We supply handling equipment to plastics moulders, whose people still slit 25 kg sacks of pellets by hand.
We want an automatic bag unpacking system: pallets of full sacks go in, and pellets leave through a pneumatic line.

1. **Goods.** Woven plastic sacks, 660 x 440 x 150 mm, lie five to a layer and eleven layers high. Pallets measure 1300 x 1100 x 120 mm and travel along their 1300 side. Their three bottom boards, each 200 mm wide, lie across the travel. A layer weighs up to 200 kg, a loaded pallet up to 1600 kg.
2. **Rate.** 600 sacks (15 t) an hour, pallet changes included.
3. **Pallets.** Three full pallets wait in line. Empty ones leave the machine unaided, for a truck to collect.
4. **Line.** The plant's conveying line is DN125 tube, 139.7 mm outside. Its open end hangs 4.91 m above the floor. It runs at up to 0.5 bar.
5. **Clean pellets.** No rust, paint or loose hardware in them. Sack scraps stay out of the line, and empty sacks are collected apart.
6. **Room.** At most 8.1 x 11.5 m of floor and 5.5 m of height. The machine weighs at most 7 t without pallets.
7. **Supplies.** 400 V three-phase, fused at 100 A, and air at 6 bar. The hall is dry, with pellet dust.
8. **People.** One operator needs a place to stand (2000 N) and watch the emptying, and must not reach moving parts. The plant fences the pallet side and wants that fence in the stop circuit.
9. **Supply and price.** 20 machines a year, at a middle price. They will be built by a steel fabricator who cannot machine a frame after welding it.

## Design

## What one pallet demands

A full pallet weighs 11 x 125 + 22 = 1397 kg, inside the 1600 kg limit. At 15 t/h it may take 330 s. Changing it costs about 39 s: 20 s to lower the lift, 14 s to roll the next pallet in, 5 s to raise it. That leaves (330 - 39) / 11 = 26 s a layer, or about 5 s a sack if sacks are taken singly.

## Whole layers, and who moves up and down

| Choice | Alternative | Why it loses |
|---|---|---|
| Carriage takes a whole layer | Arm takes single sacks | Pick, slit and return every 5 s |
| Hooks | Suction | Woven fabric leaks |
| Pallet rises to a head at fixed height | Head goes down to the stack | The last layer lies 1.5 m lower; down and up at 0.1 m/s takes 30 s. A faster hoist would ride on the carriage |
| Lift deck cantilevered from a mast at the far end | Four-post lift | Four rails must be set parallel on a frame that can't be machined after welding; the mast has two |
| Brake motor alone | Counterweight | Lift and half load, about 1.4 t, would take a 6 t machine past 7 t |
| Infeed at right angles to the carriage | Infeed in line | 7.3 + 5.4 m exceeds the 11.5 m room |

The lift bay stands at the right, the hopper in the middle and the empty-sack bin at the left. The carriage travels 2300 mm between lift and hopper.

## Raising an overhung pallet

The lift weighs an estimated 560 kg. With 1600 kg aboard it needs (560 + 1600) x 9.81 = 21 kN; the drive is rated at 26 kN. At 0.1 m/s that rating is 2.6 kW, from a 3 kW motor. Two 20B chains share the pull of a centred pallet.

The pallet's centre lies 834 mm from the chains, so the payload alone makes 15.7 kN x 0.834 m = 13 kNm. Mast rollers 710 mm apart carry this on two rails: 9 kN a roller, and about 12 kN with the deck's own weight. While a pallet rolls on, its centre stands up to 0.7 m to one side, and one rail may take about twice as much; this is to be tested. Sloping struts carry the arms beyond the pallet's centre.

The 2040 mm stroke exceeds the last layer's need by 54 mm, so a layer only 96 mm thick still meets the head.

Rollers stand at 103 mm on the infeed and 151 mm on the deck. Both are closer than a bottom board is wide, so on either bed every board has a roller under it. Where the two beds meet, the gap is 218 mm; there a board hangs free for 18 mm while the other two carry.

## Holding woven sacks

Eleven cassettes carry 132 bevelled hooks. A 200 kg layer puts 1962 / 132 = 15 N on each. A 50 mm cylinder at 6 bar gives 1178 N and swings two hook shafts through 96 degrees. Check valves hold the hooks if air fails.

The rising stack can float the head by 25 mm. Switches see that and stop the lift.

The carriage drive gives 2200 N at 0.56 m/s, 1.2 kW from a 1.5 kW motor.

## Slitting, shaking and sorting

Fourteen 350 mm discs spin on a shaft fixed to the hopper while the layer passes over them. Their tops reach 2942 mm, so they enter 32 mm into the sacks and stay about 80 mm below the hooks.

Three interleaved grids of bars shake the slit sacks. Their 15 mm eccentrics turn at 280 rpm: 0.015 x 29.3² = 13 m/s², above gravity, so the sacks are thrown clear. Saw teeth work the empties towards the bin, and a rake on the carriage sweeps them on.

A clear cover keeps hands off knives and beaters. Its lock opens only when one monitor finds the knife motor standing and a second one the beater motor; the first alone would open it over running beaters.

Below the screens the hopper's funnel holds about 1.6 m³, some seven layers. This evens out the batches. Its corner valleys fall at 46 degrees.

## Into the pressurised line

A drop-through valve of 27 litres a turn at 23 rpm passes 37 m³/h. At 0.55 t/m³ that is 20 t/h when full, so 15 t/h needs three-quarters filling. A 30 kW blower gives 25 m³/min at 0.5 bar. The long bend has a 1 m radius, to smear fewer pellets.

## Pieces for a fabricator

| Family | Material | Process | What it asks of the shape |
|---|---|---|---|
| Frame, lift | S235 tube and plate | Saw, laser, weld, paint | Tapped posts have 8 mm walls |
| Carriage | 304 tube and plate | Saw, laser, weld | Left bare, as it passes over the pellets |
| Mast and carriage rails | S355 channel for the mast, bare 304 for the carriage | Saw, drill, bolt on | 12.5 mm holes on M10 set the carriage gauge |
| Hopper, pickup box, pipes | 304 | Laser, fold or saw, TIG weld | Plain developed sheets |
| Stirrups, hooks, cranks | 304 | Laser, fold, bend, weld | Hooks welded, so none unscrews |
| Yokes; bearing blocks | Phosphor bronze; acetal | Mill; saw and drill | Short plain blocks |
| Knife discs | 420 | Laser, harden, grind | Flat, bevelled on one side |
| Eccentrics | 303 | Turn, bore, broach | Three keyways give all three phases |
| Bin | S235 sheet, 2 mm; back and lip of bare 304 | Laser, fold, rivet, weld | Two flanged tiers |
| Clear cover | Polycarbonate | Rout | Flat pane on a tube frame |

At 20 machines a year no casting or press tool pays. Slots, shims and wide holes replace machining after welding.

Gearmotors, chains, rollers, housed bearings, cylinders, valve, blower and controls are bought. The bearings of conveyor rollers and eccentrics are sealed against dust.

## Cables, building and service

An energy chain of 125 mm radius feeds the carriage. The deck's cables hang in a loop.

The lift goes in from above and the hopper from the rear, so the rear brace is bolted on. Carriage and rails follow, then bin, covers and conveyors. Screens slide out through a rear hatch, and the knife shaft is lifted off and drawn out at the front for new discs. Two pins lock the lift to its mast before anyone works under it.

The platform's rail is 1100 mm high, as EN ISO 14122-3 asks; 900 mm would be 200 mm short. Its knee rail leaves 470 mm above and below, and toe boards 100 mm high edge the deck at the front and the right. Beside the stair 0.4 m would stay open. A short rail and a 4 mm plate close it to 110 mm from the mesh guard. Next to the machine the plate stands alone, 1050 mm high, as the cover swings down to 1075 mm above the deck. The plate is thus 50 mm short: the cover must end higher, over a fixed strip, so that the plate can reach 1100 mm.

## Verdicts and weak spots

| Need | Verdict |
|---|---|
| 1 Loads | To be tested: drive force suffices; mast rollers, at 12 kN and more as a pallet rolls on, and the hooks' hold in fabric need proof |
| 2 Rate | To be tested: motions add up to about 14 s, leaving 12 s to accelerate and empty |
| 3 Pallets | Met: three wait on 5.4 m. The run-out holds one empty pallet, so a truck must come every 5.5 minutes |
| 4 Line | Tube size and height met at 4.91 m; the coupling to the plant's line is not included and must be added. Conveying 15 t/h to be tested |
| 5 Clean pellets | Missed in part: screen openings of 39 mm pass small scraps, to be tested. Finer screens must hold back the scraps; trials must find an opening that still passes 15 t/h. Stray pellets roll back over the bin's lip, and the carriage passes over the hopper; painted, both could shed paint into it. So the lip, the carriage and its rails are of bare 304, at a higher price. The bolts there and in the beaters are stainless, and so are the bearings of rake, beaters and knives. The set screws of these bearings are still zinc-plated, and the carriage's track rollers and travel links, the pins of cranks, rake lever and knife collars, the keys of the eccentrics, and the sleeves of the beaters' link bushes are of plain steel; all these must be stainless too. The head switches must see 304 at 3 mm; with a range of 6 mm they reach 6 x 0.81 x 0.7 = 3.4 mm. That holds for a target 18 mm square, and the keeper's nose is only 12 mm thick, so this is to be tested. 304 yields at about 210 MPa, against 355 for S355. Carriage and layer, about 570 kg, put 1.4 kN on each of four wheels, which stresses the rail's flange to about 120 MPa; on two wheels it would be 240. So the rails must be shimmed until all four bear. Their strength and their wear under the wheels are to be tested. Empty sacks get a bin of their own; whether they slide down its 27- and 34-degree slopes and out through 240 mm is to be tested |
| 6 Room, mass | Room met: 7.3 x 10.3 m of 8.1 x 11.5 m, 4.91 m high of 5.5 m. Mass estimated at 5.3 to 6.0 t, to be weighed |
| 7 Supplies | Met: 44 kW, 88 A of 100 A; air at 6 bar. Life in dust to be tested |
| 8 People | Missed in part: the lift's fall arrest, the carriage within reach, and rails, steps and a toe board of platform and stair, as told below. To be tested: 2000 N on one joist gives about 65 MPa, but the 4 mm deck plate between the joists and the guarding need proof |
| 9 Supply and price | No frame is machined after welding: met. Price not costed; this must be done before release |

I accept these trade-offs, except where I say what must change:

- The lift has no automatic fall arrest. Switches stop it if a chain slackens or breaks. It must get a safety gear that grips the mast when the deck falls; the jolt on the mast rails has to be worked out.
- The lift bay is open, so the machine may run only behind the plant's fence. The safety relay has a pair of inputs for it, so opening the fence stops the drives once the plant has wired its switch to them.
- Nothing bars the carriage and its energy chain above the clear cover. They run 1.9 to 2.2 m above the deck; EN ISO 13857 asks for at least 2.5 m. A fixed screen over the front top beam must keep hands off.
- Beside the control box the platform rail ends 0.3 m short of the machine, clear of the beacon and the cover. The box bars that gap only up to 560 mm above the deck. A plate on the last post, above the beacon, must bar it up to 1100 mm.
- The deck's edge toward the machine has no toe board, though 110 mm stays open there. It must get one.
- The stair has a rail on its outer side only, 858 mm above the edges of the treads, and about 0.5 m stays open toward the machine. It must get a second rail, and both must be 900 mm high. Its steps give 2 x 140 + 179 = 459 mm, where EN ISO 14122-3 asks 600 to 660; seven deeper treads, 193 mm apart, would give 631.
- The conveying pipe runs under the bin's outlet, which leaves about 620 mm above it for a container. A stand to carry one over the pipe must be added.

The model that follows does not show the lift's safety gear, the finer screens, the last stainless parts over the pellets, the rail shims, the line's coupling, the container's stand, the carriage's screen, the higher cover and plate, and the missing plate, toe board, stair rails and new steps yet. All of them hold up its release.

design.py (build123d, millimetres) builds the pieces and their assembly, and ends with product, the parts list, where each made piece names the folder of its shop programs. Its other words: bodies: what moves as one, the first standing still; joins: how the copies of a body hold; joints: a tree, each at 0 in the pose drawn; stops: copies that meet at the end of a range; loops: pins that close a linkage; couples: gears, screws, belts and cables; springs: their two ends; cables: drawn only; order: each copy with the way it comes from, and how far; show: about six seconds of the product at work; stands: false if it is held, hung or bolted down; mounted: what a wall, door or bench holds; carries: the load of its use; yearly: how many are made in a year; spec: the ratings, loads, sizes and flows of such a product; drives: what moves each axis; tools: tool points with their payload. Part 1 of 6:

FILE: design.py
"""Automatic bag unpacking system: a gantry takes whole layers of sacks off a rising pallet, slits them over a hopper and blows the pellets away."""

import math
from collections import defaultdict, namedtuple
from contextlib import contextmanager

from build123d import *


RIGHT, LEFT, BACK, FRONT, UP, DOWN = (1, 0, 0), (-1, 0, 0), (0, 1, 0), (0, -1, 0), (0, 0, 1), (0, 0, -1)
SIDES = (-1, 1)


def row(count, pitch, middle=0):
    return [middle + (k - (count - 1) / 2) * pitch for k in range(count)]


def sin(degrees):
    return math.sin(math.radians(degrees))


def cos(degrees):
    return math.cos(math.radians(degrees))


def tan(degrees):
    return math.tan(math.radians(degrees))


# Stock sections
FRAME_TUBE = dict(type="box", w=100, h=100, wall=5, r=10)
POST_TUBE = dict(type="box", w=100, h=100, wall=8, r=12)
RISER_TUBE = dict(type="box", w=100, h=100, wall=10, r=15)
BRACE_TUBE = dict(type="box", w=100, h=50, wall=3, r=6)
ARM_TUBE = dict(type="box", w=60, h=100, wall=6, r=9)
DECK_TUBE = dict(type="box", w=60, h=40, wall=3, r=5)
RIM_TUBE = dict(type="box", w=60, h=40, wall=5, r=8)
LEG_TUBE = dict(type="box", w=50, h=50, wall=3, r=5)
HAND_TUBE = dict(type="box", w=30, h=30, wall=3, r=5)
GUARD_TUBE = dict(type="box", w=20, h=20, wall=2, r=3)
BED_CHANNEL = dict(type="channel", w=100, h=50, wall=6)
RAIL_CHANNEL = dict(type="channel", w=150, h=80, wall=6)
MAST_CHANNEL = dict(type="channel", w=118, h=59, wall=14)
SEAT_ANGLE = dict(type="angle", w=65, h=65, wall=11)
BIN_ANGLE = dict(type="angle", w=50, h=50, wall=4)
LIFT_ANCHOR, TRAVEL_ANCHOR = dict(type="rect", w=80, h=100), dict(type="rect", w=30, h=80)
RUNNING_STRIP = dict(type="rect", w=5, h=20)
TOE_BOARD = dict(type="rect", w=4, h=100)
BEARER_ANGLE = dict(type="angle", w=60, h=60, wall=6)
PIPE = dict(type="tube", d=139.7, wall=3)  # DN125, EN 10220
SLEEVE_TUBE = dict(type="tube", d=20, wall=3)
EDGE_BREAK = 0.3  # dressed by hand on the cut edges of sheet that lie open to the touch

# Fasteners: across flats, head height, nut height, clearance hole, pitch
Thread = namedtuple("Thread", "flats head nut clear pitch")
M = {5: Thread(8, 3.5, 4.7, 5.5, 0.8), 6: Thread(10, 4, 5.2, 6.6, 1), 8: Thread(13, 5.3, 6.8, 9, 1.25), 10: Thread(16, 6.4, 8.4, 11, 1.5),
     12: Thread(18, 7.5, 10.8, 13.5, 1.75), 14: Thread(21, 8.8, 12.8, 15.5, 2), 16: Thread(24, 10, 14.8, 17.5, 2), 20: Thread(30, 12.5, 18, 22, 2.5), 24: Thread(36, 15, 21.5, 25, 3)}
SCREW_SLOT = 9  # under the heads of M5 screws in a long row: each may stand 2 off its place
TAP_DRILL = {5: 4.2, 6: 5, 8: 6.8, 10: 8.5, 12: 10.2, 24: 21}
Key = namedtuple("Key", "width height depth")
KEY = {25: Key(8, 7, 4), 30: Key(8, 7, 4), 35: Key(10, 8, 5), 40: Key(12, 8, 5), 42: Key(12, 8, 5), 50: Key(14, 9, 5.5)}  # DIN 6885, by shaft diameter
HUB_KEY, GEAR_KEY = {25: 32, 30: 32, 35: 63, 40: 28, 50: 63}, {25: 63, 30: 63, 42: 110, 50: 110}  # lengths under hubs and in gearboxes

# Frame
TUBE, LENGTH, DEPTH, HEIGHT, UNDERSIDE = 100, 4300, 1800, 3310, 110
SILL, LINTEL, MID = UNDERSIDE + TUBE, HEIGHT - TUBE, DEPTH / 2
POST_X = (TUBE / 2, 2310, LENGTH - TUBE / 2)
BAY_END = POST_X[1] - TUBE / 2
BEAM_OUT = MID - TUBE / 2  # sizes named _OUT count from the frame's middle plane
FOOT_X, FOOT_PLATE = (60, 2130, 4200), 25
TIE_Z, LAYER_EYE_Y = 2520, 570
BRACE_TOP, BRACE_SLOPE = 2060, 42
BRACE_LENGTH = (BRACE_TOP - SILL) / sin(BRACE_SLOPE)
REAR_BRACE_TOP, REAR_BRACE_SLOPE, REAR_BRACE_END = (POST_X[0], 2100), 47, 30
REAR_BRACE = (REAR_BRACE_TOP[1] - UNDERSIDE - TUBE / 2) / sin(REAR_BRACE_SLOPE)
PLATE, PAD = 12, 15

# Pallets and sacks
PALLET, SACK = (1100, 1300, 120), (660, 440, 150)
PALLET_X, PALLET_Y, FULL, LEFT_OVER, ADVANCE, NUDGE = 3350, row(3, 1500, -2900), 11, 3, 170, 10

# Roller chains to ISO 606: pitch, teeth, tip radius, outer radius, plate height, width, tooth width, hub diameter, hub length
Chain = namedtuple("Chain", "pitch teeth tip outer height width tooth hub reach")
CHAIN_10B, CHAIN_12B, CHAIN_20B = Chain(15.875, 15, 42, 45, 14, 19, 9, 52, 30), Chain(19.05, 19, 62, 66, 16, 22, 11, 60, 34), Chain(31.75, 13, 74, 80, 26, 36, 18, 86, 58)
LINK_PLATE, LINK_BOLT_OUT = 8, 18


def chain_span(chain, links):
    """The centre distance at which a loop of so many links is taut on two like sprockets."""
    return (links - chain.teeth) / 2 * chain.pitch


# Roller beds: middle, length, rollers, their pitch, supports, the first of the two rollers that the drive chain wraps, its links
BED_X, BED_WIDTH, BED_Z, ROLLER_Z, ROLLER_D, AXLE_D = 3255, 1430, 700, 760, 89, 20
BED_RIGHT, ROLLER_TOP = BED_X + BED_WIDTH / 2, ROLLER_Z + ROLLER_D / 2
BED_BOLT = BED_WIDTH / 2 + 28
Bed = namedtuple("Bed", "y length count pitch supports driven links eyes")
INFEED = Bed(-3080, 5400, 52, chain_span(CHAIN_10B, 28), row(4, 1766), 27, 66, (2640,))
LIFT_DECK = Bed(MID, 2400, 16, chain_span(CHAIN_10B, 34), (-1170, -580, 580, 1170), 1, 70, (PALLET[1] / 2, -PALLET[1] / 2 - 30))
OUTFEED = Bed(3030, 1800, 12, LIFT_DECK.pitch, row(2, 1700), 6, LIFT_DECK.links, (820,))
LEG_PLATE, GUSSET = 8, 150
LEG_LENGTH = BED_Z - 2 * LEG_PLATE
CHAIN_X, DRIVE_FACE_X, DRIVE_SHAFT, DRIVE_WHEEL = (3925, 3950), 3892, 95, CHAIN_10B._replace(hub=57, reach=60)
DRIVE_FLANGE, DRIVE_BOLTS = 210, [(90 * cos(a), 90 * sin(a)) for a in range(45, 360, 90)]  # output flange of a size 090 worm gearbox
DRIVE_PLATE, DRIVE_TAKE_UP, BEARER_BOLT, PALLET_STOP = 250, 16, 35, 300
COVER_IN, COVER_TOP, COVER_LIP, COVER_LENGTH, DECK_COVER = 65, 900, 812, INFEED.length / 3, LIFT_DECK.length / 2
COVER_SCREWS_IN = 500
EYE_SCREWS, ANCHOR_OUT = 60, 42

# Lift, sized in its lowest place
RAISED, LIFT_STROKE = 965, 2040
ARM_OUT, BACK_X, BACK_LOW = LIFT_DECK.supports[2], 4020, 200
ARM_START, BACK_FACE = BED_X - BED_WIDTH / 2 - BED_CHANNEL["h"], BACK_X + TUBE / 2
STRUT_SLOPE, STRUT_DEPTH = 20, 95
MAST_X, MAST_OUT, CHEEK_OUT, CHEEK, MAST_ROLLER_D, MAST_ROLLER_Z = 4141, 534, 462, 18, 88.4, (170, 880)
CHEEK_WRAP, CHEEK_PLAY, BACK_Z = 40, 0.5, (BACK_LOW, BED_Z - TUBE / 2)
HUB_BOLTS = [(x, y) for x in row(2, 50) for y in row(2, 90)]
MAST_PLAY = (MAST_CHANNEL["w"] - MAST_ROLLER_D) / 2 - MAST_CHANNEL["wall"]
MAST_ROLLERS = [(MAST_X + MAST_PLAY, MAST_ROLLER_Z[0]), (MAST_X - MAST_PLAY, MAST_ROLLER_Z[1])]  # the overhung load presses them on opposite flanges
MAST_BOLTS, LIFT_SWITCH_Z = (30, 70), (MAST_ROLLER_Z[0] + 10, MAST_ROLLER_Z[1] + LIFT_STROKE - 10)
LIFT_CHAIN_OUT, LIFT_BEARING_OUT, LIFT_LINKS, LIFT_SHAFT = 280, 380, 178, 830
FORK_TOP, FORK_BRIDGE = 102, 20
SERVICE_PIN, SERVICE_LIFT, PIN_STOWED_OUT = (-28, 520), 1500, 720  # in the cheek; how high the lift is pinned

# Carriage
HEAD_X, HEAD_Z, HEAD_OUT, CARRIAGE_TOP, TRAVEL = 3400, 3060, 650, 3710, 2300
RAIL_X, RAIL_LENGTH, RAIL_OUT, RAIL_BOLT_IN = 2180, 3760, 848, 22
RAIL_Z, RAIL_BOLTS = HEIGHT + PLATE + RAIL_CHANNEL["w"] / 2, row(6, 700)
END_SWITCHES, SWITCH_LENGTH, SWITCH_GAP, GUIDE_PLAY, HEAD_FLOAT = row(2, 3380), 45, 2, 0.5, 25
KEEPER_Z = RAIL_CHANNEL["w"] / 2 - RAIL_CHANNEL["wall"] - HEAD_FLOAT - PLATE / 2
WHEEL_X, GUIDE_IN, GUIDE_DROP = (2700, 3960), 85, 16
HEAD_SWITCH_X = WHEEL_X[::-1]  # in the front and the rear rail
Stud = namedtuple("Stud", "d width stud length thread spacer")
KR52, KR35 = Stud(52, 24, 20, 41, 21, 10), Stud(35, 18, 16, 33, 17, 5)
WHEEL_DROP = RAIL_CHANNEL["w"] / 2 - RAIL_CHANNEL["wall"] - RUNNING_STRIP["w"] - KR52.d / 2
WHEEL_PLATE_OUT = HEAD_OUT + TUBE + PLATE
GUIDE_OUT = RAIL_OUT - RAIL_CHANNEL["wall"] - KR35.d / 2 - GUIDE_PLAY
BUFFER_IN = RAIL_OUT - WHEEL_PLATE_OUT + PLATE / 2
WHEEL_PLATE_END, STRIKE_PLATE = 60, (60, 6)  # the plate covers the buffer's whole face
VALVES_X, VALVES_BOLTS = 2760, row(2, 180)
PICK = HEAD_Z - ROLLER_TOP - RAISED - PALLET[2] - LEFT_OVER * SACK[2]  # the lift that brings the top layer against the head
DROP_CLEAR = 120
TRAVEL_SHAFT_X, TRAVEL_CHAIN_OUT, TRAVEL_SHAFT = 4180, 700, (-155, 1780)

# Energy chain, fixed half way along the travel
ENERGY_CHAIN, ENERGY_R, ENERGY_BEND_X, ENERGY_LINK, ENERGY_TONGUE = dict(type="box", w=22, h=36, wall=3, r=4), 125, 2560, 20, 80
TROUGH, TROUGH_X, TOW_LUG = (46, 32, 2), (1320, 2580), 6
ENERGY_Y, ENERGY_TOP = MID - RAIL_OUT - TROUGH[0] / 2, CARRIAGE_TOP - ENERGY_CHAIN["w"] / 2
ENERGY_X, ENERGY_Z = ENERGY_BEND_X - TRAVEL / 2, ENERGY_TOP - 2 * ENERGY_R

# Gripper cassettes
CASSETTES, CASSETTE_PITCH, STIRRUP, SOLE_FLAT = 11, 120, 3, 41
CASSETTE_X, HEAD_LENGTH = row(CASSETTES, CASSETTE_PITCH), CASSETTES * CASSETTE_PITCH
STIRRUP_FLANGE, STIRRUP_NECK_Z = 20, 20  # the front leg is folded inward to a channel, which takes the cylinder's offset push
HOOK_SHAFT_D, HOOK_SHAFT_X, HOOK_SHAFT_Z, HOOK_SHAFT = 20, 35, 21, 1292
HOOK_WIRE, HOOK_R, HOOK_KNEE, HOOK_TIP, HOOK_BEVEL, HOOK_Y, HOOK_STAGGER = 6, 51, 9, 18, 20, row(6, SACK[1] / 2), 6  # two rows or more in every sack
HOOK_SWEEP = math.degrees(math.acos(HOOK_KNEE / (HOOK_R - HOOK_KNEE)))
HOOK_LEG, HOOK_LAND = (HOOK_R - HOOK_KNEE) * sin(HOOK_SWEEP), 0.2
CRANK_R, CRANK_ANGLE, CRANK, CRANK_HUB, PIN_D, GRIP_STROKE = 27, 48, 8, 29, 8, 40
PIN_HOLE = PIN_D - 0.03
YOKE, YOKE_UNDER, YOKE_GROOVE = (48, 20, 44), 9, (8.2, 10)
BLOCK, BLOCK_UNDER, BLOCK_BORE, BLOCK_SCREWS = (100, 40, 20), 14, 20.2, [(x, 12) for x in row(2, 28)]
CYLINDER, CYLINDER_GAP, CYLINDER_SCREWS = (64, 90), 8, (16, 66)
CYLINDER_PORTS, REED_SLOT = ((-12, 14), (12, 76)), 24
YOKE_Z, CRANK_BACK = HOOK_SHAFT_Z + CRANK_R * sin(CRANK_ANGLE), YOKE[1] / 2 + 1 + CRANK / 2
CYLINDER_Y, CYLINDER_Z = STIRRUP + CYLINDER[0] / 2 - HEAD_OUT, YOKE_Z - YOKE_UNDER + YOKE[2] + CYLINDER_GAP
HANGER_BOLTS, SKIRT, SKIRT_SCREW_Z = row(2, 60), 170, 196

# Rake
RAKE_X, RAKE_Z, RAKE_SHAFT, RAKE_PLATE, TINE_D, TINE, TINE_TIP = 2520, 3140, 1380, 15, 16, 300, 110
RAKE_SWING, RAKE_OUT = 60, HEAD_OUT - 20
RAKE_LEVER = GRIP_STROKE / 2 / sin(RAKE_SWING / 2)
RAKE_CYLINDER_Z = GRIP_STROKE / 2 + CYLINDER_Z - YOKE_Z

# Hopper
HOPPER_X, HOPPER_HALF, HOPPER_OUT, HOPPER_SHEET = (TUBE + BAY_END) / 2, 1010, 870, 3
RIM_Z, RIM_OUT, RIM_LENGTH, RIM_BOLTS, KNUCKLE_Z = 2570, 850, 2150, row(2, 2084), 2220
RIM_TOP, RIM_FACE_OUT = RIM_Z + RIM_TUBE["h"], RIM_OUT + RIM_TUBE["w"] / 2
THROAT, FLANGE, FLANGE_BOLTS = 300, 440, [(x, y) for x in row(2, 300) for y in row(2, 400)]
HATCH, HATCH_Z, HATCH_FRAME, HATCH_SCREWS = (1200, 170), 2415, 6, [(x, y) for x in row(4, 410) for y in row(2, 200)]
SCREEN_Z, LEVEL_SENSOR = 2320, (1460, 2460)
SCREEN_X, SCREEN_Y, SCREEN_BEARERS = row(2, 1004), row(2, 865), row(3, 490)

# Housed bearings: bore, centre height, length, bolt spacing, width, foot, bolt
Block = namedtuple("Block", "bore height length spacing width foot bolt")
UCP206, UCP210 = Block(30, 42.9, 165, 121, 48, 17, 14), Block(50, 57.2, 206, 159, 60, 22, 16)
UCFL_BOLTS, UCFL_FOOT = row(2, 99), 16  # UCFL205
RING_SCREW, HUB_SCREW, OUTPUT_SCREW = 30, 9, 14
TRAVEL_SHAFT_Z, LIFT_SHAFT_Z = HEIGHT + TUBE + UCP206.height, SILL + TUBE + UCP210.height
LIFT_IDLER_Z = LIFT_SHAFT_Z + chain_span(CHAIN_20B, LIFT_LINKS)

# Knives and beaters
KNIFE_X, KNIFE_Z, KNIFE_D, KNIFE, KNIFE_BEVEL, KNIFE_LAND = 1890, RIM_TOP + TUBE + UCP210.height, 350, 3, 10, 0.2
KNIFE_PITCH, KNIFE_BEARING_OUT, KNIFE_SHAFT, KNIFE_KEYWAY = 90, 840, (20, 2070), 1520
KNIFE_Y, TINE_Y = row(14, KNIFE_PITCH), row(13, KNIFE_PITCH)
KNIFE_BORE, SPACER_D, COLLAR_D, COLLAR, THRUST_RING, JACK_GAP, COLLAR_PIN = 50.1, 60.3, 90, 30, 12, 2, 12
JACK_SCREWS, COLLAR_PIN_HOLE = [(35 * cos(a), 35 * sin(a)) for a in range(45, 360, 90)], COLLAR_PIN - 0.03
COLLAR_OUT = KNIFE_Y[-1] + KNIFE / 2 + THRUST_RING + JACK_GAP
BEATER_SPAN = chain_span(CHAIN_10B, 176)
BEATER_X, BEATER_Z, BEARING_PLATE, TOOTH_PITCH = row(2, BEATER_SPAN, 955), 2655, 15, 170
BEATER_D, STUB_BORE, FRONT_STUB, REAR_STUBS = 40, 25, (-35, 110), ((1690, 2015), (1690, 1878))
STUB_DEPTH = FRONT_STUB[1] - MID + HOPPER_OUT + STUB_BORE / 2  # with room for the drill's point
BAR, BAR_Z, BAR_ENDS = 5, (40, 92, 132), (-450, BEATER_SPAN + 90)
GRID_BARS = [KNIFE_Y[k::3] for k in range(3)]  # interleaved, each bar behind a knife, so that the tines pass between them
THROW, TIE_ROD, TIE_ROD_D, TIE_ROD_X = 15, 1110, 30, [row(2, 880, x) for x in row(3, 75, BEATER_SPAN / 2)]
TIE_ROD_Z, TIE_LUG = -10, 50
SHOULDER_D, INTERFERENCE = 95, 0.015  # both fits together take 26 of the 46 to 71 microns of C4 clearance
EARS, EAR_Z, HOUSING, BALL_61816, ECCENTRIC_RIM = row(2, 80), 72, 20, (80, 100, 10), (85, 16)
BUSH_D, BUSH = 25, 24
BUSH_SEAT, ECCENTRIC_OUT = BUSH_D - 0.04, (BAR + HOUSING + BALL_61816[2] + ECCENTRIC_RIM[1]) / 2 + 1
BEATER_BODIES = ("beaters", "second beater shaft")
BEATER_CHAIN_Y, REAR_DRIVE_Y, SHIELD_Z = 1846, 1886, RIM_Z - 8

# Gearmotors: half the box, its width, the motor's offset, diameter and reach from the output, output bore, eye of the torque arm, its bolt
Gear = namedtuple("Gear", "half width offset motor reach bore eye bolt", defaults=[12])
ARM_PLATE, MOTOR_NECK, TERMINAL_BOX, RIM_MID = 6, 25, (85, 38), (RIM_Z + RIM_TOP) / 2
TRAVEL_GEAR = Gear(86, 110, -75, 180, 480, 30, (0, 115))
ROLLER_GEAR = Gear(103, 130, -90, 180, 460, 35, None)
LIFT_GEAR = Gear(130, 210, 20, 200, 720, 50, (-205, 150), 16)
KNIFE_GEAR = Gear(110, 160, -20, 200, 520, 50, (0, KNIFE_Z - RIM_MID))
BEATER_GEAR = Gear(72, 104, 63, 180, 420, 25, (-150, RIM_MID - BEATER_Z))
VALVE_GEAR = Gear(120, 140, 110, 180, 480, 42, (0, -170))


def hub_seat(chain, d, y, way):
    """The key seat (middle, length) under a sprocket whose teeth are at y and whose hub points this way."""
    return y + way * (chain.reach - chain.tooth / 2) / 2, HUB_KEY[d]


def gear_seat(gear, y, way):
    return y + way * gear.width / 2, GEAR_KEY[gear.bore]


def link_bolts(chain):
    return row(2, chain.width + 2 * LINK_BOLT_OUT)


# Key seats, along y
TRAVEL_GEAR_Y, LIFT_GEAR_Y = -PAD - ARM_PLATE, MID - LIFT_GEAR.width / 2
TRAVEL_KEYS = [hub_seat(CHAIN_12B, 30, MID + s * TRAVEL_CHAIN_OUT, -s) for s in SIDES] + [gear_seat(TRAVEL_GEAR, TRAVEL_GEAR_Y, -1)]
LIFT_KEYS = [hub_seat(CHAIN_20B, 50, MID + s * LIFT_CHAIN_OUT, -s) for s in SIDES] + [gear_seat(LIFT_GEAR, LIFT_GEAR_Y, 1)]
BEATER_KEYS = ([hub_seat(CHAIN_10B, 25, BEATER_CHAIN_Y, 1), gear_seat(BEATER_GEAR, REAR_DRIVE_Y, 1)], [hub_seat(CHAIN_10B, 25, BEATER_CHAIN_Y, 1)])
KNIFE_KEYS = [(KNIFE_KEYWAY / 2, KNIFE_KEYWAY), gear_seat(KNIFE_GEAR, REAR_DRIVE_Y, 1)]  # the first runs out at the front end, where the discs go on
ECCENTRIC_KEYS = {y: (MID + y + s * ECCENTRIC_OUT, HUB_KEY[BEATER_D]) for bars in GRID_BARS for s, y in zip(SIDES, (bars[0], bars[-1]))}  # by the bar that it carries
ROLLER_KEY = hub_seat(DRIVE_WHEEL, ROLLER_GEAR.bore, CHAIN_X[0] - DRIVE_FACE_X, 1)

# Rotary valve and conveying line
VALVE_Z, VALVE_HEIGHT, VALVE_FLANGE, VALVE_END, ROTOR_D, ROTOR = 745, 610, 25, 400, 320, 400
VALVE_TOP, VALVE_FOOT = VALVE_Z + VALVE_HEIGHT / 2, VALVE_Z - VALVE_HEIGHT / 2
VALVE_GEAR_X = VALVE_END + 4 + ARM_PLATE
VALVE_KEY, PIPE_BORE = gear_seat(VALVE_GEAR, VALVE_GEAR_X, 1), PIPE["d"] - 2 * PIPE["wall"]
THROAT_RISE, GASKET, GASKET_SQUEEZED = 2, 3, 2.5
THROAT_Z = VALVE_TOP + GASKET_SQUEEZED + PAD + THROAT_RISE
PICKUP, PICKUP_SHEET, PICKUP_FOOT, PICKUP_BOLTS = 510, 6, 35, row(2, 340)
PIPE_Z, PIPE_JOINT_X, BEND_X, RISER_X, BEND_R, RISER_Z = 340, 130, -1730, -2760, 1000, (1790, 2250, 4200, 4660, 4910)
SPOOL_X = -1350
Coupling = namedtuple("Coupling", "d length bolts thread bolt grip")
COUPLINGS = {"Pipe coupling": Coupling(190, 150, 3, 12, 90, 70), "Sleeve coupling": Coupling(146, 240, 2, 12, 130, 70), "Band coupling": Coupling(152, 50, 1, 8, 50, 36)}
AIR_X, ELBOW_R, SPIGOT, BLOWER_Y, SADDLE = 1950, 190, 80, 3800, 90
SILENCER_X, BLOWER_X, BLOWER_BASE, BLOWER_Z, NOZZLE = 690, -25, 320, 480, 260
BLOWER_BOLTS, BLOWER_ANCHORS, SILENCER_ANCHORS = [(x, y) for x in row(2, 380) for y in (-190, 560)], (-322, 692), row(2, 424)
BEND_LEGS, PICKUP_HEIGHT = (BEND_X - RISER_X - BEND_R, RISER_Z[0] - PIPE_Z - BEND_R), VALVE_FOOT - GASKET_SQUEEZED - PAD - SILL
AIR_STUB = AIR_X - ELBOW_R - SPIGOT - HOPPER_X - PICKUP / 2

# Empty-sack bin
BIN_LENGTH, BIN_OUT, BIN_Z, TIER, BIN_SHEET, BIN_FLANGE, BIN_BACK = 1440, 820, 1335, 925, 2, 28, 60
BIN_OUTLET, BIN_OUTLET_Z, BIN_WINDOW = (240, 800), 1045, (100, 400)
BIN_RIVETS, BIN_SEAM, BIN_BOLTS, BIN_STRIP, RIVET_IN, SEAM_OUT = row(4, 260), row(6, 240), row(2, 640), 900, 28, 16
BIN_LIP_Z, BIN_LIP_SLOPE = 2666, 20

# Funnels: inner half sizes at the top and at the throat, rise, sheet
Funnel = namedtuple("Funnel", "top throat rise sheet")
HOPPER_FUNNEL = Funnel((HOPPER_HALF - HOPPER_SHEET, HOPPER_OUT - HOPPER_SHEET), (THROAT / 2, THROAT / 2), KNUCKLE_Z - THROAT_Z, HOPPER_SHEET)
BIN_FUNNEL = Funnel(((BIN_LENGTH + BIN_SHEET - BIN_BACK) / 2, BIN_OUT + BIN_SHEET), (BIN_OUTLET[0] / 2, BIN_OUTLET[1] / 2), BIN_Z - BIN_OUTLET_Z, BIN_SHEET)

# Clear cover and mesh guard
WINDOW_X, WINDOW_Z, PANE, HINGE_Z, HINGE_SCREW = (270, 2155), (2615, 3205), 5, 3215, 30
HINGE_X = sum(WINDOW_X) / 2
HINGE_SCREWS = row(6, 350, HINGE_X)
STILE_X, STILE, TAB_Z, TAB, TAB_SCREWS = (215, 2210), (100, 575), (2815, 3110), (200, 160, 8), [(x, z) for x in row(2, 50) for z in row(2, 40)]
STAY_X, STAY_Z, STAY_PIN = row(2, 1860, HINGE_X), TAB_Z, (30, 28)
LOCK_X, STRIKER_Z, PANEL_SCREW_Z = HINGE_X, 2645, 2680
COVER_RAIL_Z, COVER_FRAME_TOP, COVER_RAIL_SCREWS = 2755, 3165, row(7, 280, HINGE_X)
COVER_UPRIGHT_X = [x - s * STAY_PIN[0] for s, x in zip(SIDES, STAY_X)]
GUARD_Y, GUARD_Z, GUARD_SCREW_Z, MESH_PITCH, MESH_WIRE = 20, (215, 2135), (500, 1200), 35, 4

# Platform and stair
STAGE_X, STAGE_Y, STAGE, STAGE_Z, STAGE_PLATE, LOW_BAR_Z = 992, -708, 1216, 1540, 4, 115
HANDRAIL_Z, KNEE_RAIL_Z, SIDE_RAIL = 2640, 2125, 970
GAP_RAIL, GAP_PLATE = 175, (431, 1050, 4)  # beside the stair; the plate ends under the cover's swing
STAIR_SLOPE, STAIR_RUN, TREADS, RISE, TREAD, TREAD_WIDTH, STAIR_RAIL = 38, 1860, 10, 140, 160, 760, 820
HAND, STAGE_LEG = HAND_TUBE["w"], STAGE - LEG_TUBE["w"]

# Controls and air
BOX_X, BOX_Z, BOX, BOX_DOOR, BOX_BOLTS, BOX_BARS = 1965, 1700, (600, 250, 800), 20, row(2, 520), 740
BOX_BAR, BOX_POST_BOLTS = 10, row(2, 44, POST_X[1])
PANEL_HOLE, PANEL_AT, STOP_AT, BUTTON_AT = (122, 180), (0, 145), (0, -35), [(x, -185) for x in row(2, 100)]
PLATE_BOLTS, DIN_Z, DIN_SCREWS = [(x, z) for x in row(2, 500) for z in row(2, 640)], (270, 140, -25, -215), row(2, 440)
TRAY_X, TRAY_Y, TRAY_SCREWS, LAMP_X = (540, 3750), 24, (1100, 2750, 3650), 750
DUCT_Z, DUCT_SCREWS = (2140, 2495), (2200, 2440)
TANK_X, TANK_Y, TANK_Z, TANK_D, TANK, TANK_BOLTS = 235, -25, 3535, 180, 350, (-200, 280)
VENT, VENTS = 125, [(-145, z) for z in row(2, 560)]
DOOR_PIN, DOOR_HINGES, SIDE_DEVICES = (-BOX[0] / 2 - 7, 4 - BOX[1]), row(2, 560), ((-110, 345), (-185, -240))
LEAD, CORE, HOSE, MOTOR_CABLE = 5, 9, 10, 11  # diameters: 4 x 0.34, one core of 25 mm2, air hose, 4G2.5

# Cable glands, each the size of its cable; the lower ones stand in line with openings of the mesh
Gland = namedtuple("Gland", "x y d slot")
PLC_LEADS = ("level", "left end", "pressure", "lamp", "right end", "top end", "fieldbus", "gap eye", "layer eye", "front head", "rear head")
POWER_CABLES = {"mains": (0, 28), "blower": (2, 22), "lift": (8, 14), "earth": (12, 7),
                **{name: (slot, MOTOR_CABLE) for name, slot in dict(knives=4, beaters=5, valve=6, outfeed=7, deck=9, infeed=10, resistor=11).items()}}
LOW_LEADS = ("bottom end", "nose eye", "tail eye", "infeed eye", "outfeed eye", "chain 1", "chain 2", "dump valve")
GLAND_X = row(13, MESH_PITCH, 12.5)
TOP_GLANDS = {**{name: Gland(-205 + 16 * k, -40 - 30 * (k % 2), 8 if name == "fieldbus" else LEAD, k) for k, name in enumerate(PLC_LEADS)},
              "guard lock": Gland(92, -45, 7, 11), "travel": Gland(275, -45, 12, 12)}
BOTTOM_GLANDS = {**{name: Gland(GLAND_X[k], -48, d, k) for name, (k, d) in POWER_CABLES.items()}, **{name: Gland(GLAND_X[k], -92, LEAD, k) for k, name in enumerate(LOW_LEADS, 4)}}
TRUNK_Z, DROP_X, LOOP_Z, LOOP_SAG, PLUG_Y = 1122.5, 2380, 1800, 620, 2500  # cable runs
RESISTOR_Z, RESISTOR_SCREWS, DUMP_Z, PURGE_Z, AIR_PORT = 1600, row(2, 320), 2000, 1500, (40, 32)  # behind the front posts
DECK_CLAMP_Y, EARTH_Z, BOX_STUD, DOOR_STUD = -85, 1320, (-200, -150, 2 - BOX[2] / 2), (-200, 2 - BOX[1], -372)
DEVICES = {"Controller": (220, 100, 100), "Power supply": (70, 125, 125), "Safety relay": (45, 100, 115), "Standstill monitor": (22, 100, 115),
           "Busbar": (420, 50, 60), "Line contactor": (55, 100, 130), "Inverter": (90, 170, 150), "Small inverter": (45, 170, 150),
           "Motor starter": (36, 170, 110), "Soft starter": (55, 170, 150), "Terminal strip": (460, 60, 100)}  # width, height, depth
DIN_ROWS = ([("Controller", [-120]), ("Power supply", [30]), ("Safety relay", [TOP_GLANDS["guard lock"].x]), ("Standstill monitor", row(2, 24, 143))],
            [("Busbar", [-28]), ("Line contactor", [216])],
            [("Inverter", row(2, 92, -151)), ("Small inverter", row(2, 47, -12)), ("Motor starter", row(4, 38, 112)), ("Soft starter", [216])],
            [("Terminal strip", [0])])


# ---------------------------------------------------------------- features

ACROSS = {"X": Plane.YZ, "Y": Plane.ZX, "Z": Plane.XY}
CUT = Mode.SUBTRACT


def at(x, y, z, up=UP, along=None):
    """A place, with the piece's z toward up and its x toward along."""
    return Location(Plane((x, y, z), x_dir=along or (BACK if abs(up[0]) > 0.99 else RIGHT), z_dir=up))


def bar(d):
    return dict(type="round", d=d)


def flat(w, h):
    return dict(type="rect", w=w, h=h)


def profile(s, axis="X", start=0):
    """The sketch of a stock section, square to an axis."""
    with BuildSketch(ACROSS[axis].offset(start)) as sketch:
        if s["type"] in ("round", "tube"):
            Circle(s["d"] / 2)
            if "wall" in s:
                Circle(s["d"] / 2 - s["wall"], mode=CUT)
        elif s["type"] == "box":
            RectangleRounded(s["w"], s["h"], s["r"])
            RectangleRounded(s["w"] - 2 * s["wall"], s["h"] - 2 * s["wall"], s["r"] - s["wall"], mode=CUT)
        elif s["type"] == "channel":
            Rectangle(s["w"], s["h"], align=(Align.CENTER, Align.MIN))
            with Locations((0, s["wall"])):
                Rectangle(s["w"] - 2 * s["wall"], s["h"], align=(Align.CENTER, Align.MIN), mode=CUT)
        elif s["type"] == "angle":
            Rectangle(s["w"], s["h"], align=Align.MIN)
            with Locations((s["wall"], s["wall"])):
                Rectangle(s["w"], s["h"], align=Align.MIN, mode=CUT)
        else:
            Rectangle(s["w"], s["h"])
    return sketch.sketch


def anticlockwise(points):
    area = sum(a[0] * b[1] - a[1] * b[0] for a, b in zip(points, points[1:] + points[:1]))
    return points if area > 0 else points[::-1]


def outline(plane, points):
    """A closed sketch through corners (u, v), or (u, v, radius) where they are rounded."""
    with BuildSketch(plane) as sketch:
        Polygon(*[p[:2] for p in anticlockwise(list(points))], align=None)
        for u, v, radius in (p for p in points if len(p) == 3):
            fillet(sketch.vertices().sort_by_distance((u, v, 0))[0], radius)
    return sketch.sketch


def oblong(plane, w, h, r, centres=((0, 0),)):
    """The sketch of rectangles with round corners, or of slots if r is half of h."""
    with BuildSketch(plane) as sketch:
        with Locations(*centres):
            SlotOverall(w, h) if 2 * r == h else RectangleRounded(w, h, r)
    return sketch.sketch


def bend_radius(t):
    return t if t < 3 else t + 1 if t < 6 else 1.5 * t


def folded(plane, points, t):
    """The sketch of a folded sheet: one face runs through the points, and the metal lies to its left."""
    p, r = [Vector(*q) for q in points], bend_radius(t)
    ways = [(b - a).normalized() for a, b in zip(p, p[1:])]
    near, far = [], []
    for corner, a, b in zip(p, ways[:1] + ways, ways + ways[-1:]):
        turn = a.cross(b).Z
        other = corner + Vector(-a.Y - b.Y, a.X + b.X) * (t / (1 + a.dot(b)))
        radii = ((), ()) if abs(turn) < 1e-6 else ((r + t,), (r,)) if turn > 0 else ((r,), (r + t,))
        near.append((corner.X, corner.Y, *radii[0]))
        far.append((other.X, other.Y, *radii[1]))
    return outline(plane, near + far[::-1])


def slab(x0, x1, y0, y1, z0, z1, mode=Mode.ADD):
    with Locations(((x0 + x1) / 2, (y0 + y1) / 2, (z0 + z1) / 2)):
        Box(abs(x1 - x0), abs(y1 - y0), abs(z1 - z0), mode=mode)


def boss(d, points, way, length, mode=Mode.ADD):
    with Locations(*[at(*point, way) for point in points]):
        Cylinder(d / 2, length, align=(Align.CENTER, Align.CENTER, Align.MIN), mode=mode)


def drill(d, points, way, depth):
    boss(d, points, way, depth, CUT)


def screw_slots(plane, centres, depth):
    extrude(oblong(plane, SCREW_SLOT, M[5].clear, M[5].clear / 2, centres), depth, mode=CUT)


def break_edges(size, t):
    """Chamfers the cut edges on both sides of a sheet t thick; with a size of 0 they stay as the laser leaves them."""
    normals = defaultdict(list)
    for face in faces():
        for rim in face.edges():
            normals[rim].append(face.normal_at(rim @ 0.5))
    if size:
        chamfer([rim for rim, sides in normals.items() if rim.length > t + size and sides[0].get_angle(sides[-1]) > 45], size)


def turned(points):
    """Revolves the corners (radius, z) about z."""
    revolve(outline(Plane.XZ, points), Axis.Z)


def mitred(section, length, start, end):
    """A length of stock along x, its ends sawn at these angles."""
    reach = section["w"]
    extrude(profile(section, start=-2 * reach), length + 4 * reach)
    corners = [(x + s * reach * tan(angle), s * reach) for x, angle, s in ((0, start, -1), (length, end, -1), (length, end, 1), (0, start, 1))]
    extrude(outline(Plane.XY, corners), reach, both=True, mode=Mode.INTERSECT)


def keyways(d, seats):
    """Sinks DIN 6885 seats (middle, length) into the top of a shaft that lies along x."""
    key = KEY[d]
    for middle, length in seats:
        extrude(oblong(Plane.XY.offset(d / 2 - key.depth), length, key.width, key.width / 2, [(middle, 0)]), key.height, mode=CUT)


def keyway_top(d):
    return d / 2 + KEY[d].height - KEY[d].depth + 0.3


def keyed_bore(d, z0, z1):
    drill(d + 0.04, [(0, 0, z0)], UP, z1 - z0)
    slab(0, keyway_top(d), -KEY[d].width / 2, KEY[d].width / 2, z0, z1, CUT)


# ---------------------------------------------------------------- frame

def make_base_beam():
    with BuildPart() as p:
        extrude(profile(FRAME_TUBE), LENGTH)
        drill(M[24].clear, [(x, 0, -TUBE / 2) for x in FOOT_X], UP, 10)
        drill(10, [(REAR_BRACE_TOP[0] + REAR_BRACE * cos(REAR_BRACE_SLOPE), TUBE / 2, 0)], FRONT, 10)
    return p.part


def top_beam(side):
    extrude(profile(FRAME_TUBE), LENGTH)
    drill(5, [(x, side * TUBE / 2, HINGE_Z + HINGE_SCREW - LINTEL - TUBE / 2) for x in HINGE_SCREWS], (0, -side, 0), 10)


def make_front_top_beam():
    with BuildPart() as p:
        top_beam(-1)
        drill(5, [(x, TRAY_Y - TUBE / 2, TUBE / 2) for x in (*TRAY_SCREWS, *row(2, EYE_SCREWS, LAMP_X), *(TANK_X + u for u in TANK_BOLTS))], DOWN, 10)
    return p.part


def make_rear_top_beam():
    with BuildPart() as p:
        top_beam(1)
    return p.part


def post(*holes):
    """A post, with tapped holes (thread, face, places across it, heights above the floor)."""
    extrude(profile(POST_TUBE, "Z"), LINTEL - SILL)
    for d, (x, y, _), across, heights in holes:
        drill(d, [(x * TUBE / 2 + abs(y) * u, y * TUBE / 2 + abs(x) * u, z - SILL) for u in across for z in heights], (-x, -y, 0), 10)


BIN_BOLT_Z = [z + b for z in row(2, TIER, BIN_Z + TIER) for b in BIN_BOLTS]


def make_front_left_post():
    with BuildPart() as p:
        post((8, LEFT, [0], BIN_BOLT_Z), (6, RIGHT, [GUARD_Y - TUBE / 2], GUARD_SCREW_Z), (5, BACK, row(2, EYE_SCREWS), [PURGE_Z]))
    return p.part


def make_rear_left_post():
    with BuildPart() as p:
        post((8, LEFT, [0], BIN_BOLT_Z), (5, BACK, [0], [PANEL_SCREW_Z]), (10, BACK, [0], REAR_BRACE_TOP[1:]))
    return p.part


def make_front_middle_post():
    with BuildPart() as p:
        post((6, LEFT, [GUARD_Y - TUBE / 2], GUARD_SCREW_Z), (5, LEFT, [TRAY_Y - TUBE / 2], DUCT_SCREWS), (5, RIGHT, [0], row(2, EYE_SCREWS, RIM_Z)),
             (8, FRONT, [x - POST_X[1] for x in BOX_POST_BOLTS], row(2, BOX_BARS, BOX_Z)), (5, RIGHT, row(2, EYE_SCREWS), [LOOP_Z]), (8, BACK, [0], [EARTH_Z]),
             (5, BACK, [0], [RESISTOR_Z + z for z in RESISTOR_SCREWS]), (5, BACK, row(2, EYE_SCREWS), [DUMP_Z]))
    return p.part


def make_rear_middle_post():
    with BuildPart() as p:
        post((5, BACK, [0], [PANEL_SCREW_Z]))
    return p.part


def make_end_post():
    with BuildPart() as p:
        post()
    return p.part


def cross_beam(section=FRAME_TUBE):
    extrude(profile(section, "Y"), MID - TUBE, both=True)


def make_cross_beam():
    with BuildPart() as p:
        cross_beam()
    return p.part


def make_middle_tie():
    with BuildPart() as p:
        cross_beam()
        drill(5, [(0, y, TUBE / 2) for y in row(2, EYE_SCREWS, LAYER_EYE_Y - MID)], DOWN, 10)
    return p.part


def make_valve_bearer():
    with BuildPart() as p:
        cross_beam(POST_TUBE)
        drill(8, [(0, y, TUBE / 2) for y in PICKUP_BOLTS], DOWN, 10)
    return p.part


def mast_beam(holes_out):
    cross_beam(RISER_TUBE)
    drill(SLEEVE_TUBE["d"], [(-TUBE / 2, s * (MAST_OUT + y), 0) for s in SIDES for y in MAST_BOLTS], RIGHT, TUBE)
    drill(M[24].clear, [(0, s * holes_out, TUBE / 2) for s in SIDES], DOWN, TUBE)


def make_mast_beam():
    with BuildPart() as p:
        mast_beam(PIN_STOWED_OUT)
        drill(5, [(0, y, TUBE / 2) for s in SIDES for y in row(2, EYE_SCREWS, s * LIFT_CHAIN_OUT)], DOWN, 12)
    return p.part


def make_top_mast_beam():
    with BuildPart() as p:
        mast_beam(LIFT_CHAIN_OUT)
    return p.part


def make_beam_sleeve():  # keeps a through bolt from crushing the tube
    with BuildPart() as p:
        extrude(profile(SLEEVE_TUBE, "Z"), TUBE / 2, both=True)
    return p.part


def make_arm_sleeve():
    return make_beam_sleeve()


def make_beam_cap():
    with BuildPart() as p:
        extrude(oblong(Plane.XY, TUBE - 4, TUBE - 4, 8), 3)
    return p.part


def make_foot_plate():
    with BuildPart() as p:
        extrude(oblong(Plane.XY, 110, 80, 8), FOOT_PLATE)
        Hole(12)
    return p.part


def make_frame_brace():
    with BuildPart() as p:
        mitred(BRACE_TUBE, BRACE_LENGTH, -BRACE_SLOPE, 90 - BRACE_SLOPE)
    return p.part


def make_rear_brace():  # bolted, as the hopper goes in from the rear
    with BuildPart() as p:
        mitred(BED_CHANNEL, REAR_BRACE + 2 * REAR_BRACE_END, REAR_BRACE_SLOPE, REAR_BRACE_SLOPE - 90)
        drill(M[10].clear, [(REAR_BRACE_END + x, 0, 0) for x in (0, REAR_BRACE)], UP, BED_CHANNEL["wall"])
    return p.part


def make_rail_pad():
    with BuildPart() as p:
        extrude(oblong(Plane.XY, 80, 36, 5), PLATE)
        Hole(5)
    return p.part


def make_hopper_seat():
    with BuildPart() as p:
        extrude(profile(SEAT_ANGLE), 30, both=True)
        drill(M[12].clear, [(0, HOPPER_X + RIM_BOLTS[0] - TUBE, 0)], UP, SEAT_ANGLE["wall"])
    return p.part


def riser(block):
    extrude(profile(RISER_TUBE), round(block.length / 2 + 5, -1), both=True)
    drill(M[block.bolt].clear, [(x, 0, TUBE / 2) for x in row(2, block.spacing)], DOWN, 12)


def make_short_riser():
    with BuildPart() as p:
        riser(UCP206)
    return p.part


def make_lift_riser():
    with BuildPart() as p:
        riser(UCP210)
    return p.part


def make_knife_riser():
    with BuildPart() as p:
        riser(UCP210)
    return p.part


def make_torque_pad():
    with BuildPart() as p:
        extrude(oblong(Plane.XY, 80, 36, 5), PAD)
        Hole(6)
    return p.part


def make_torque_lug():
    root = TUBE / 2 - LIFT_GEAR.eye[1]
    with BuildPart() as p:
        extrude(outline(Plane.XY, [(root, -38), (30, -38, 20), (30, 38, 20), (root, 38)]), PAD)
        Hole(M[LIFT_GEAR.bolt].clear / 2)
    return p.part


def make_take_up_lug():  # the idler is drawn back in the slot to tension the chain
    root = HEIGHT - TRAVEL_SHAFT_Z
    with BuildPart() as p:
        extrude(outline(Plane.XY, [(-40, root), (40, root), (40, 30, 15), (-40, 30, 15)]), PLATE)
        extrude(oblong(Plane.XY, 44, 17, 8.5), PLATE, mode=CUT)
    return p.part


def make_idler_fork():
    with BuildPart() as p:
        extrude(outline(Plane.XY, [(-40, -40, 25), (40, -40, 25), (40, FORK_TOP), (-40, FORK_TOP)]), PLATE)
        Hole(M[24].clear / 2)
    return p.part


def make_fork_bridge():  # hangs on the screw that tensions a lift chain
    with BuildPart() as p:
        extrude(oblong(Plane.XY, 100, 84, 5), FORK_BRIDGE)
        Hole(M[24].clear / 2)
    return p.part


def make_take_up_pad():
    with BuildPart() as p:
        extrude(oblong(Plane.XY, 70, 120, 5), PAD)
        Hole(M[24].clear / 2)
    return p.part


# ---------------------------------------------------------------- roller beds

def drive_y(bed):
    """From the bed's middle to its gearmotor, which hangs half way between two rollers."""
    return row(bed.count, bed.pitch)[bed.driven] + bed.pitch / 2


def drive_drop(bed):
    """How far under the rollers the gearmotor hangs when its chain is taut."""
    strand = chain_span(CHAIN_10B, bed.links) - bed.pitch / 2
    return math.sqrt(strand ** 2 - (bed.pitch / 2) ** 2)


def bearer_bolts(bed):
    return row(2, DRIVE_PLATE + 2 * BEARER_BOLT, drive_y(bed))


def bed_rail(bed):
    half, middle = BED_CHANNEL["w"] / 2, BED_BOLT - BED_WIDTH / 2
    extrude(profile(BED_CHANNEL), bed.length / 2, both=True)
    drill(AXLE_D + 0.5, [(x, ROLLER_Z - BED_Z - half, 0) for x in row(bed.count, bed.pitch)], UP, BED_CHANNEL["wall"])
    drill(M[12].clear, [(-y, -half, middle) for y in (*bed.supports, *bearer_bolts(bed))], BACK, 10)
    drill(5, [(x, half, middle) for y in bed.eyes for x in row(2, EYE_SCREWS, -y)], FRONT, 10)


def make_infeed_rail():
    with BuildPart() as p:
        bed_rail(INFEED)
    return p.part


def make_deck_rail():
    half, middle = BED_CHANNEL["w"] / 2, BED_BOLT - BED_WIDTH / 2
    with BuildPart() as p:
        bed_rail(LIFT_DECK)
        drill(25, [(s * ARM_OUT, half, middle) for s in SIDES], FRONT, 10)  # lets the driver through
        drill(5, [(x, -half, middle) for x in row(2, EYE_SCREWS, MID - DECK_CLAMP_Y)], BACK, 10)
    return p.part


def make_outfeed_rail():
    with BuildPart() as p:
        bed_rail(OUTFEED)
    return p.part


def make_conveyor_leg():
    with BuildPart() as p:
        extrude(profile(BED_CHANNEL), LEG_LENGTH)
    return p.part


def make_cross_member():
    with BuildPart() as p:
        extrude(profile(BED_CHANNEL), BED_WIDTH / 2, both=True)
    return p.part


def make_floor_plate():
    with BuildPart() as p:
        extrude(oblong(Plane.XY, 130, 130, 8), LEG_PLATE)
        drill(M[12].clear, [(ANCHOR_OUT, 0, 0)], UP, LEG_PLATE)
    return p.part


def make_leg_cap():
    with BuildPart() as p:
        slab(0, BED_CHANNEL["h"], -BED_CHANNEL["w"] / 2, BED_CHANNEL["w"] / 2, 0, LEG_PLATE)
        drill(M[12].clear, [(BED_BOLT - BED_WIDTH / 2, 0, 0)], UP, LEG_PLATE)
    return p.part


def make_gusset():
    with BuildPart() as p:
        extrude(outline(Plane.XZ, [(0, 0), (GUSSET, 0), (GUSSET, -8), (8, -GUSSET), (0, -GUSSET)]), 3, both=True)
    return p.part


def chain_cover(length, edge_break):
    edge = BED_CHANNEL["h"]
    extrude(folded(Plane.XZ, [(2 - COVER_IN, COVER_LIP - BED_Z), (2 - COVER_IN, COVER_TOP - BED_Z - 2), (edge, COVER_TOP - BED_Z - 2), (edge, 8)], 2), length / 2, both=True)
    break_edges(edge_break, 2)
    drill(M[6].clear, [(edge, y, 50) for y in row(2, length - COVER_SCREWS_IN)], RIGHT, 2)


def make_chain_cover(edge_break=EDGE_BREAK):
    with BuildPart() as p:
        chain_cover(COVER_LENGTH, edge_break)
    return p.part


def make_deck_chain_cover(edge_break=EDGE_BREAK):
    with BuildPart() as p:
        chain_cover(DECK_COVER, edge_break)
    return p.part


def make_cover_end():
    with BuildPart() as p:
        extrude(outline(Plane.XZ, [(-COVER_IN, 2, 3), (BED_CHANNEL["h"] + 2, 2, 3), (BED_CHANNEL["h"] + 2, COVER_TOP - BED_Z, 4), (-COVER_IN, COVER_TOP - BED_Z, 4)]), 1, both=True)
    return p.part


def make_cover_lug():
    with BuildPart() as p:
        Box(40, BED_CHANNEL["w"] - 2 * BED_CHANNEL["wall"], 6, align=(Align.CENTER, Align.CENTER, Align.MAX))
        Hole(3)
    return p.part


def make_drive_bracket():
    half, z = DRIVE_PLATE / 2, ROLLER_Z - BED_Z - drive_drop(INFEED) + 1 - DRIVE_TAKE_UP / 2
    with BuildPart() as p:
        extrude(outline(Plane.YZ, [(-half, 0), (-half, z - 100, 15), (half, z - 100, 15), (half, 0)]), PLATE)
        with BuildSketch(Plane.YZ):
            for d, centres in ((2 * CHAIN_10B.outer, [(0, 0)]), (M[12].clear, DRIVE_BOLTS)):
                with Locations(*[(u, z + v) for u, v in centres]):
                    SlotCenterToCenter(DRIVE_TAKE_UP, d, rotation=90)
        extrude(amount=PLATE, mode=CUT)
    return p.part


def make_drive_bearer():
    with BuildPart() as p:
        extrude(profile(BEARER_ANGLE), BED_BOLT + 18, both=True)
        drill(M[12].clear, [(s * BED_BOLT, BEARER_BOLT, 0) for s in SIDES], UP, BEARER_ANGLE["wall"])
    return p.part


def make_pallet_stop():
    with BuildPart() as p:
        extrude(profile(LEG_TUBE, "Z"), PALLET_STOP)
    return p.part


def make_drive_guard(edge_break=EDGE_BREAK):
    with BuildPart() as p:
        extrude(folded(Plane.XZ, [(0, 6), (0, -370), (-112, -370)], 2), 450, both=True)
        break_edges(edge_break, 2)
    return p.part

# ---------------------------------------------------------------- lift

def make_mast_rail():
    with BuildPart() as p:
        extrude(profile(MAST_CHANNEL), HEIGHT - UNDERSIDE)
        drill(12, [(z - UNDERSIDE, 0, 0) for z in LIFT_SWITCH_Z], UP, MAST_CHANNEL["wall"])
        drill(M[24].clear, [(SERVICE_PIN[1] + SERVICE_LIFT - UNDERSIDE, s * SERVICE_PIN[0], 0) for s in SIDES], UP, MAST_CHANNEL["wall"])
    return p.part


def make_mast_ear():
    with BuildPart() as p:
        extrude(outline(Plane.XY, [(0, -40), (MAST_BOLTS[1] + 25, -40, 10), (MAST_BOLTS[1] + 25, 40, 10), (0, 40)]), PLATE)
        drill(M[12].clear, [(x, 0, 0) for x in MAST_BOLTS], UP, PLATE)
    return p.part


def make_mast_stop():
    half, wall = MAST_CHANNEL["w"] / 2 - MAST_CHANNEL["wall"], MAST_CHANNEL["wall"]
    with BuildPart() as p:
        extrude(outline(Plane.XY, [(wall, -half, 5), (MAST_CHANNEL["h"], -half), (MAST_CHANNEL["h"], half), (wall, half, 5)]), PLATE)
    return p.part


def make_lift_arm():
    with BuildPart() as p:
        extrude(profile(ARM_TUBE), BACK_FACE - ARM_START)
        drill(SLEEVE_TUBE["d"], [(BED_X + s * BED_BOLT - ARM_START, 0, -TUBE / 2) for s in SIDES], UP, TUBE)
    return p.part


def make_arm_plug():
    with BuildPart() as p:
        extrude(profile(bar(SLEEVE_TUBE["d"]), "Z"), TUBE / 2, both=True)
        drill(12, [(0, 0, TUBE / 2)], DOWN, 24)
        drill(TAP_DRILL[12], [(0, 0, TUBE / 2)], DOWN, 30)
    return p.part


def make_deck_end_beam():
    with BuildPart() as p:
        extrude(profile(ARM_TUBE), BED_X - ARM_START, both=True)
        drill(SLEEVE_TUBE["d"], [(-BED_BOLT, 0, -TUBE / 2)], UP, TUBE)
    return p.part


def make_lift_upright():
    with BuildPart() as p:
        extrude(profile(ARM_TUBE), BED_Z - BACK_LOW - TUBE / 2)
    return p.part


def make_lift_back_tube():
    with BuildPart() as p:
        extrude(profile(POST_TUBE, "Y"), ARM_OUT - ARM_TUBE["w"] / 2, both=True)
    return p.part


def make_lift_strut(edge_break=EDGE_BREAK):
    drop = BED_Z - TUBE - BACK_LOW + 45
    with BuildPart() as p:
        extrude(outline(Plane.XZ, [(0, -drop), (0, STRUT_DEPTH - drop), ((STRUT_DEPTH - drop) / tan(STRUT_SLOPE), 0), ((15 - drop) / tan(STRUT_SLOPE), 0), ((15 - drop) / tan(STRUT_SLOPE), -15)]), 7.5, both=True)
        break_edges(edge_break, 15)
    return p.part


def make_lift_cheek(edge_break=EDGE_BREAK):
    low, high, edge = MAST_ROLLER_Z[0] - 70, MAST_ROLLER_Z[1] + 70, BACK_FACE - CHEEK_WRAP - MAST_X
    with BuildPart() as p:
        extrude(outline(Plane.XZ, [(edge, low, 20), (48, low, 20), (48, high, 20), (edge, high, 20)]), CHEEK / 2, both=True)
        extrude(oblong(Plane.XZ, TUBE, TUBE + 2 * CHEEK_PLAY, POST_TUBE["r"], [(BACK_X - MAST_X, z) for z in BACK_Z]), CHEEK / 2, both=True, mode=CUT)
        break_edges(edge_break, CHEEK)
        drill(M[12].clear, [(x + u - MAST_X, -CHEEK / 2, z + v) for x, z in MAST_ROLLERS for u, v in HUB_BOLTS], BACK, CHEEK)
        drill(M[24].clear + 1, [(SERVICE_PIN[0], -CHEEK / 2, SERVICE_PIN[1])], BACK, CHEEK)
    return p.part


def chain_anchor(section, chain, length, d):
    extrude(profile(section, "Z"), length)
    drill(d, [(0, y, 0) for y in link_bolts(chain)], UP, 2 * d)
    drill(TAP_DRILL[d], [(0, y, 0) for y in link_bolts(chain)], UP, 2.5 * d)


def make_lift_anchor():
    with BuildPart() as p:
        chain_anchor(LIFT_ANCHOR, CHAIN_20B, POST_X[2] - CHAIN_20B.outer - LINK_PLATE - BACK_FACE, 12)
    return p.part


def make_lift_shaft():
    with BuildPart() as p:
        extrude(profile(bar(50), start=MID), LIFT_SHAFT / 2, both=True)
        keyways(50, LIFT_KEYS)
    return p.part


# ---------------------------------------------------------------- carriage

def make_carriage_rail():
    half = RAIL_CHANNEL["w"] / 2
    with BuildPart() as p:
        extrude(profile(RAIL_CHANNEL), RAIL_LENGTH / 2, both=True)
        drill(12.5, [(x, -half, RAIL_BOLT_IN) for x in RAIL_BOLTS], BACK, 10)  # wide on M10, to set the gauge
        drill(25, [(x, half, RAIL_BOLT_IN) for x in RAIL_BOLTS], FRONT, 10)  # lets the driver through
        drill(12, [(s * (x - RAIL_X), KEEPER_Z, 0) for s, x in zip(SIDES, HEAD_SWITCH_X)], UP, 10)
        drill(12, [(x, 0, 0) for x in END_SWITCHES], UP, 10)
    return p.part


def make_running_strip():  # bright flat, truer than the rolled flange
    with BuildPart() as p:
        extrude(profile(RUNNING_STRIP), RAIL_LENGTH / 2, both=True)
    return p.part


def make_rail_end():
    half = RAIL_CHANNEL["w"] / 2
    with BuildPart() as p:
        extrude(outline(Plane.XY, [(-BUFFER_IN, -half), (26, -half, 20), (26, half, 20), (-BUFFER_IN, half)]), PLATE)
        Hole(5)
    return p.part


def make_strike_plate():
    size, t = STRIKE_PLATE
    with BuildPart() as p:
        extrude(oblong(Plane.XY, size, size, 8), t)
    return p.part


def make_keeper():  # the rising stack may lift the head until this meets the top flange; a switch sees its nose go
    nose = RAIL_OUT - RAIL_CHANNEL["wall"] - SWITCH_GAP - WHEEL_PLATE_OUT
    with BuildPart() as p:
        extrude(outline(Plane.XY, [(0, -40), (30, -40, 8), (30, -12, 6), (nose, -12), (nose, 12), (30, 12, 6), (30, 40, 8), (0, 40)]), PLATE / 2, both=True)
    return p.part


def stud_spacer(s):
    extrude(profile(bar(2 * s.stud), "Z"), s.spacer)
    Hole(s.stud / 2 + 0.25)


def make_wheel_spacer():
    with BuildPart() as p:
        stud_spacer(KR52)
    return p.part


def make_guide_spacer():
    with BuildPart() as p:
        stud_spacer(KR35)
    return p.part


def make_chain_trough(edge_break=EDGE_BREAK):
    width, height, sheet = TROUGH
    with BuildPart() as p:
        extrude(folded(Plane.YZ.offset(TROUGH_X[0]), [(-width / 2, height), (-width / 2, 0), (width / 2, 0), (width / 2, height)], sheet), TROUGH_X[1] - TROUGH_X[0])
        break_edges(edge_break, sheet)
        drill(M[5].clear, [(x, 0, 0) for x in row(2, EYE_SCREWS, ENERGY_X - ENERGY_TONGUE / 2)], UP, sheet)
    return p.part


def make_tow_lug():
    with BuildPart() as p:
        extrude(outline(Plane.XY, [(-45, -20, 5), (45, -20, 5), (45, 85, 10), (95, 135, 10), (220, 135, 5), (220, 200, 5), (65, 200, 10), (-45, 90, 10)]), TOW_LUG)
        drill(5, [(x, 0, 0) for x in row(2, EYE_SCREWS)], UP, TOW_LUG)
    return p.part


def make_carriage_side():
    with BuildPart() as p:
        extrude(profile(POST_TUBE), HEAD_LENGTH / 2 + TUBE, both=True)
        drill(8, [(x + b, 0, -TUBE / 2) for x in CASSETTE_X for b in HANGER_BOLTS], UP, 10)
    return p.part


def make_carriage_end():
    with BuildPart() as p:
        extrude(profile(FRAME_TUBE, "Y"), HEAD_OUT, both=True)
    return p.part


def make_carriage_cap():
    return make_beam_cap()


def wheel_plate(inner_edge, edge_break):
    extrude(outline(Plane.XZ, [(-WHEEL_PLATE_END, CARRIAGE_TOP - RAIL_Z - 12), (-WHEEL_PLATE_END, -72, 10), *inner_edge]), PLATE / 2, both=True)
    break_edges(edge_break, PLATE)
    drill(KR52.stud, [(0, -PLATE / 2, -WHEEL_DROP)], BACK, PLATE)


def make_left_wheel_plate(edge_break=EDGE_BREAK):
    top = CARRIAGE_TOP - RAIL_Z - 12
    with BuildPart() as p:
        wheel_plate([(120, -72, 10), (120, top - 80, 10), (280, top - 80), (280, top)], edge_break)
        drill(6, [(VALVES_X - WHEEL_X[0] + x, -PLATE / 2, CARRIAGE_TOP - TUBE / 2 - RAIL_Z) for x in VALVES_BOLTS], BACK, PLATE)
    return p.part


def make_right_wheel_plate(edge_break=EDGE_BREAK):
    with BuildPart() as p:
        wheel_plate([(120, -72, 10), (120, 60, 20), (460, 60), (460, 100), (200, 215), (200, CARRIAGE_TOP - RAIL_Z - 12)], edge_break)
    return p.part
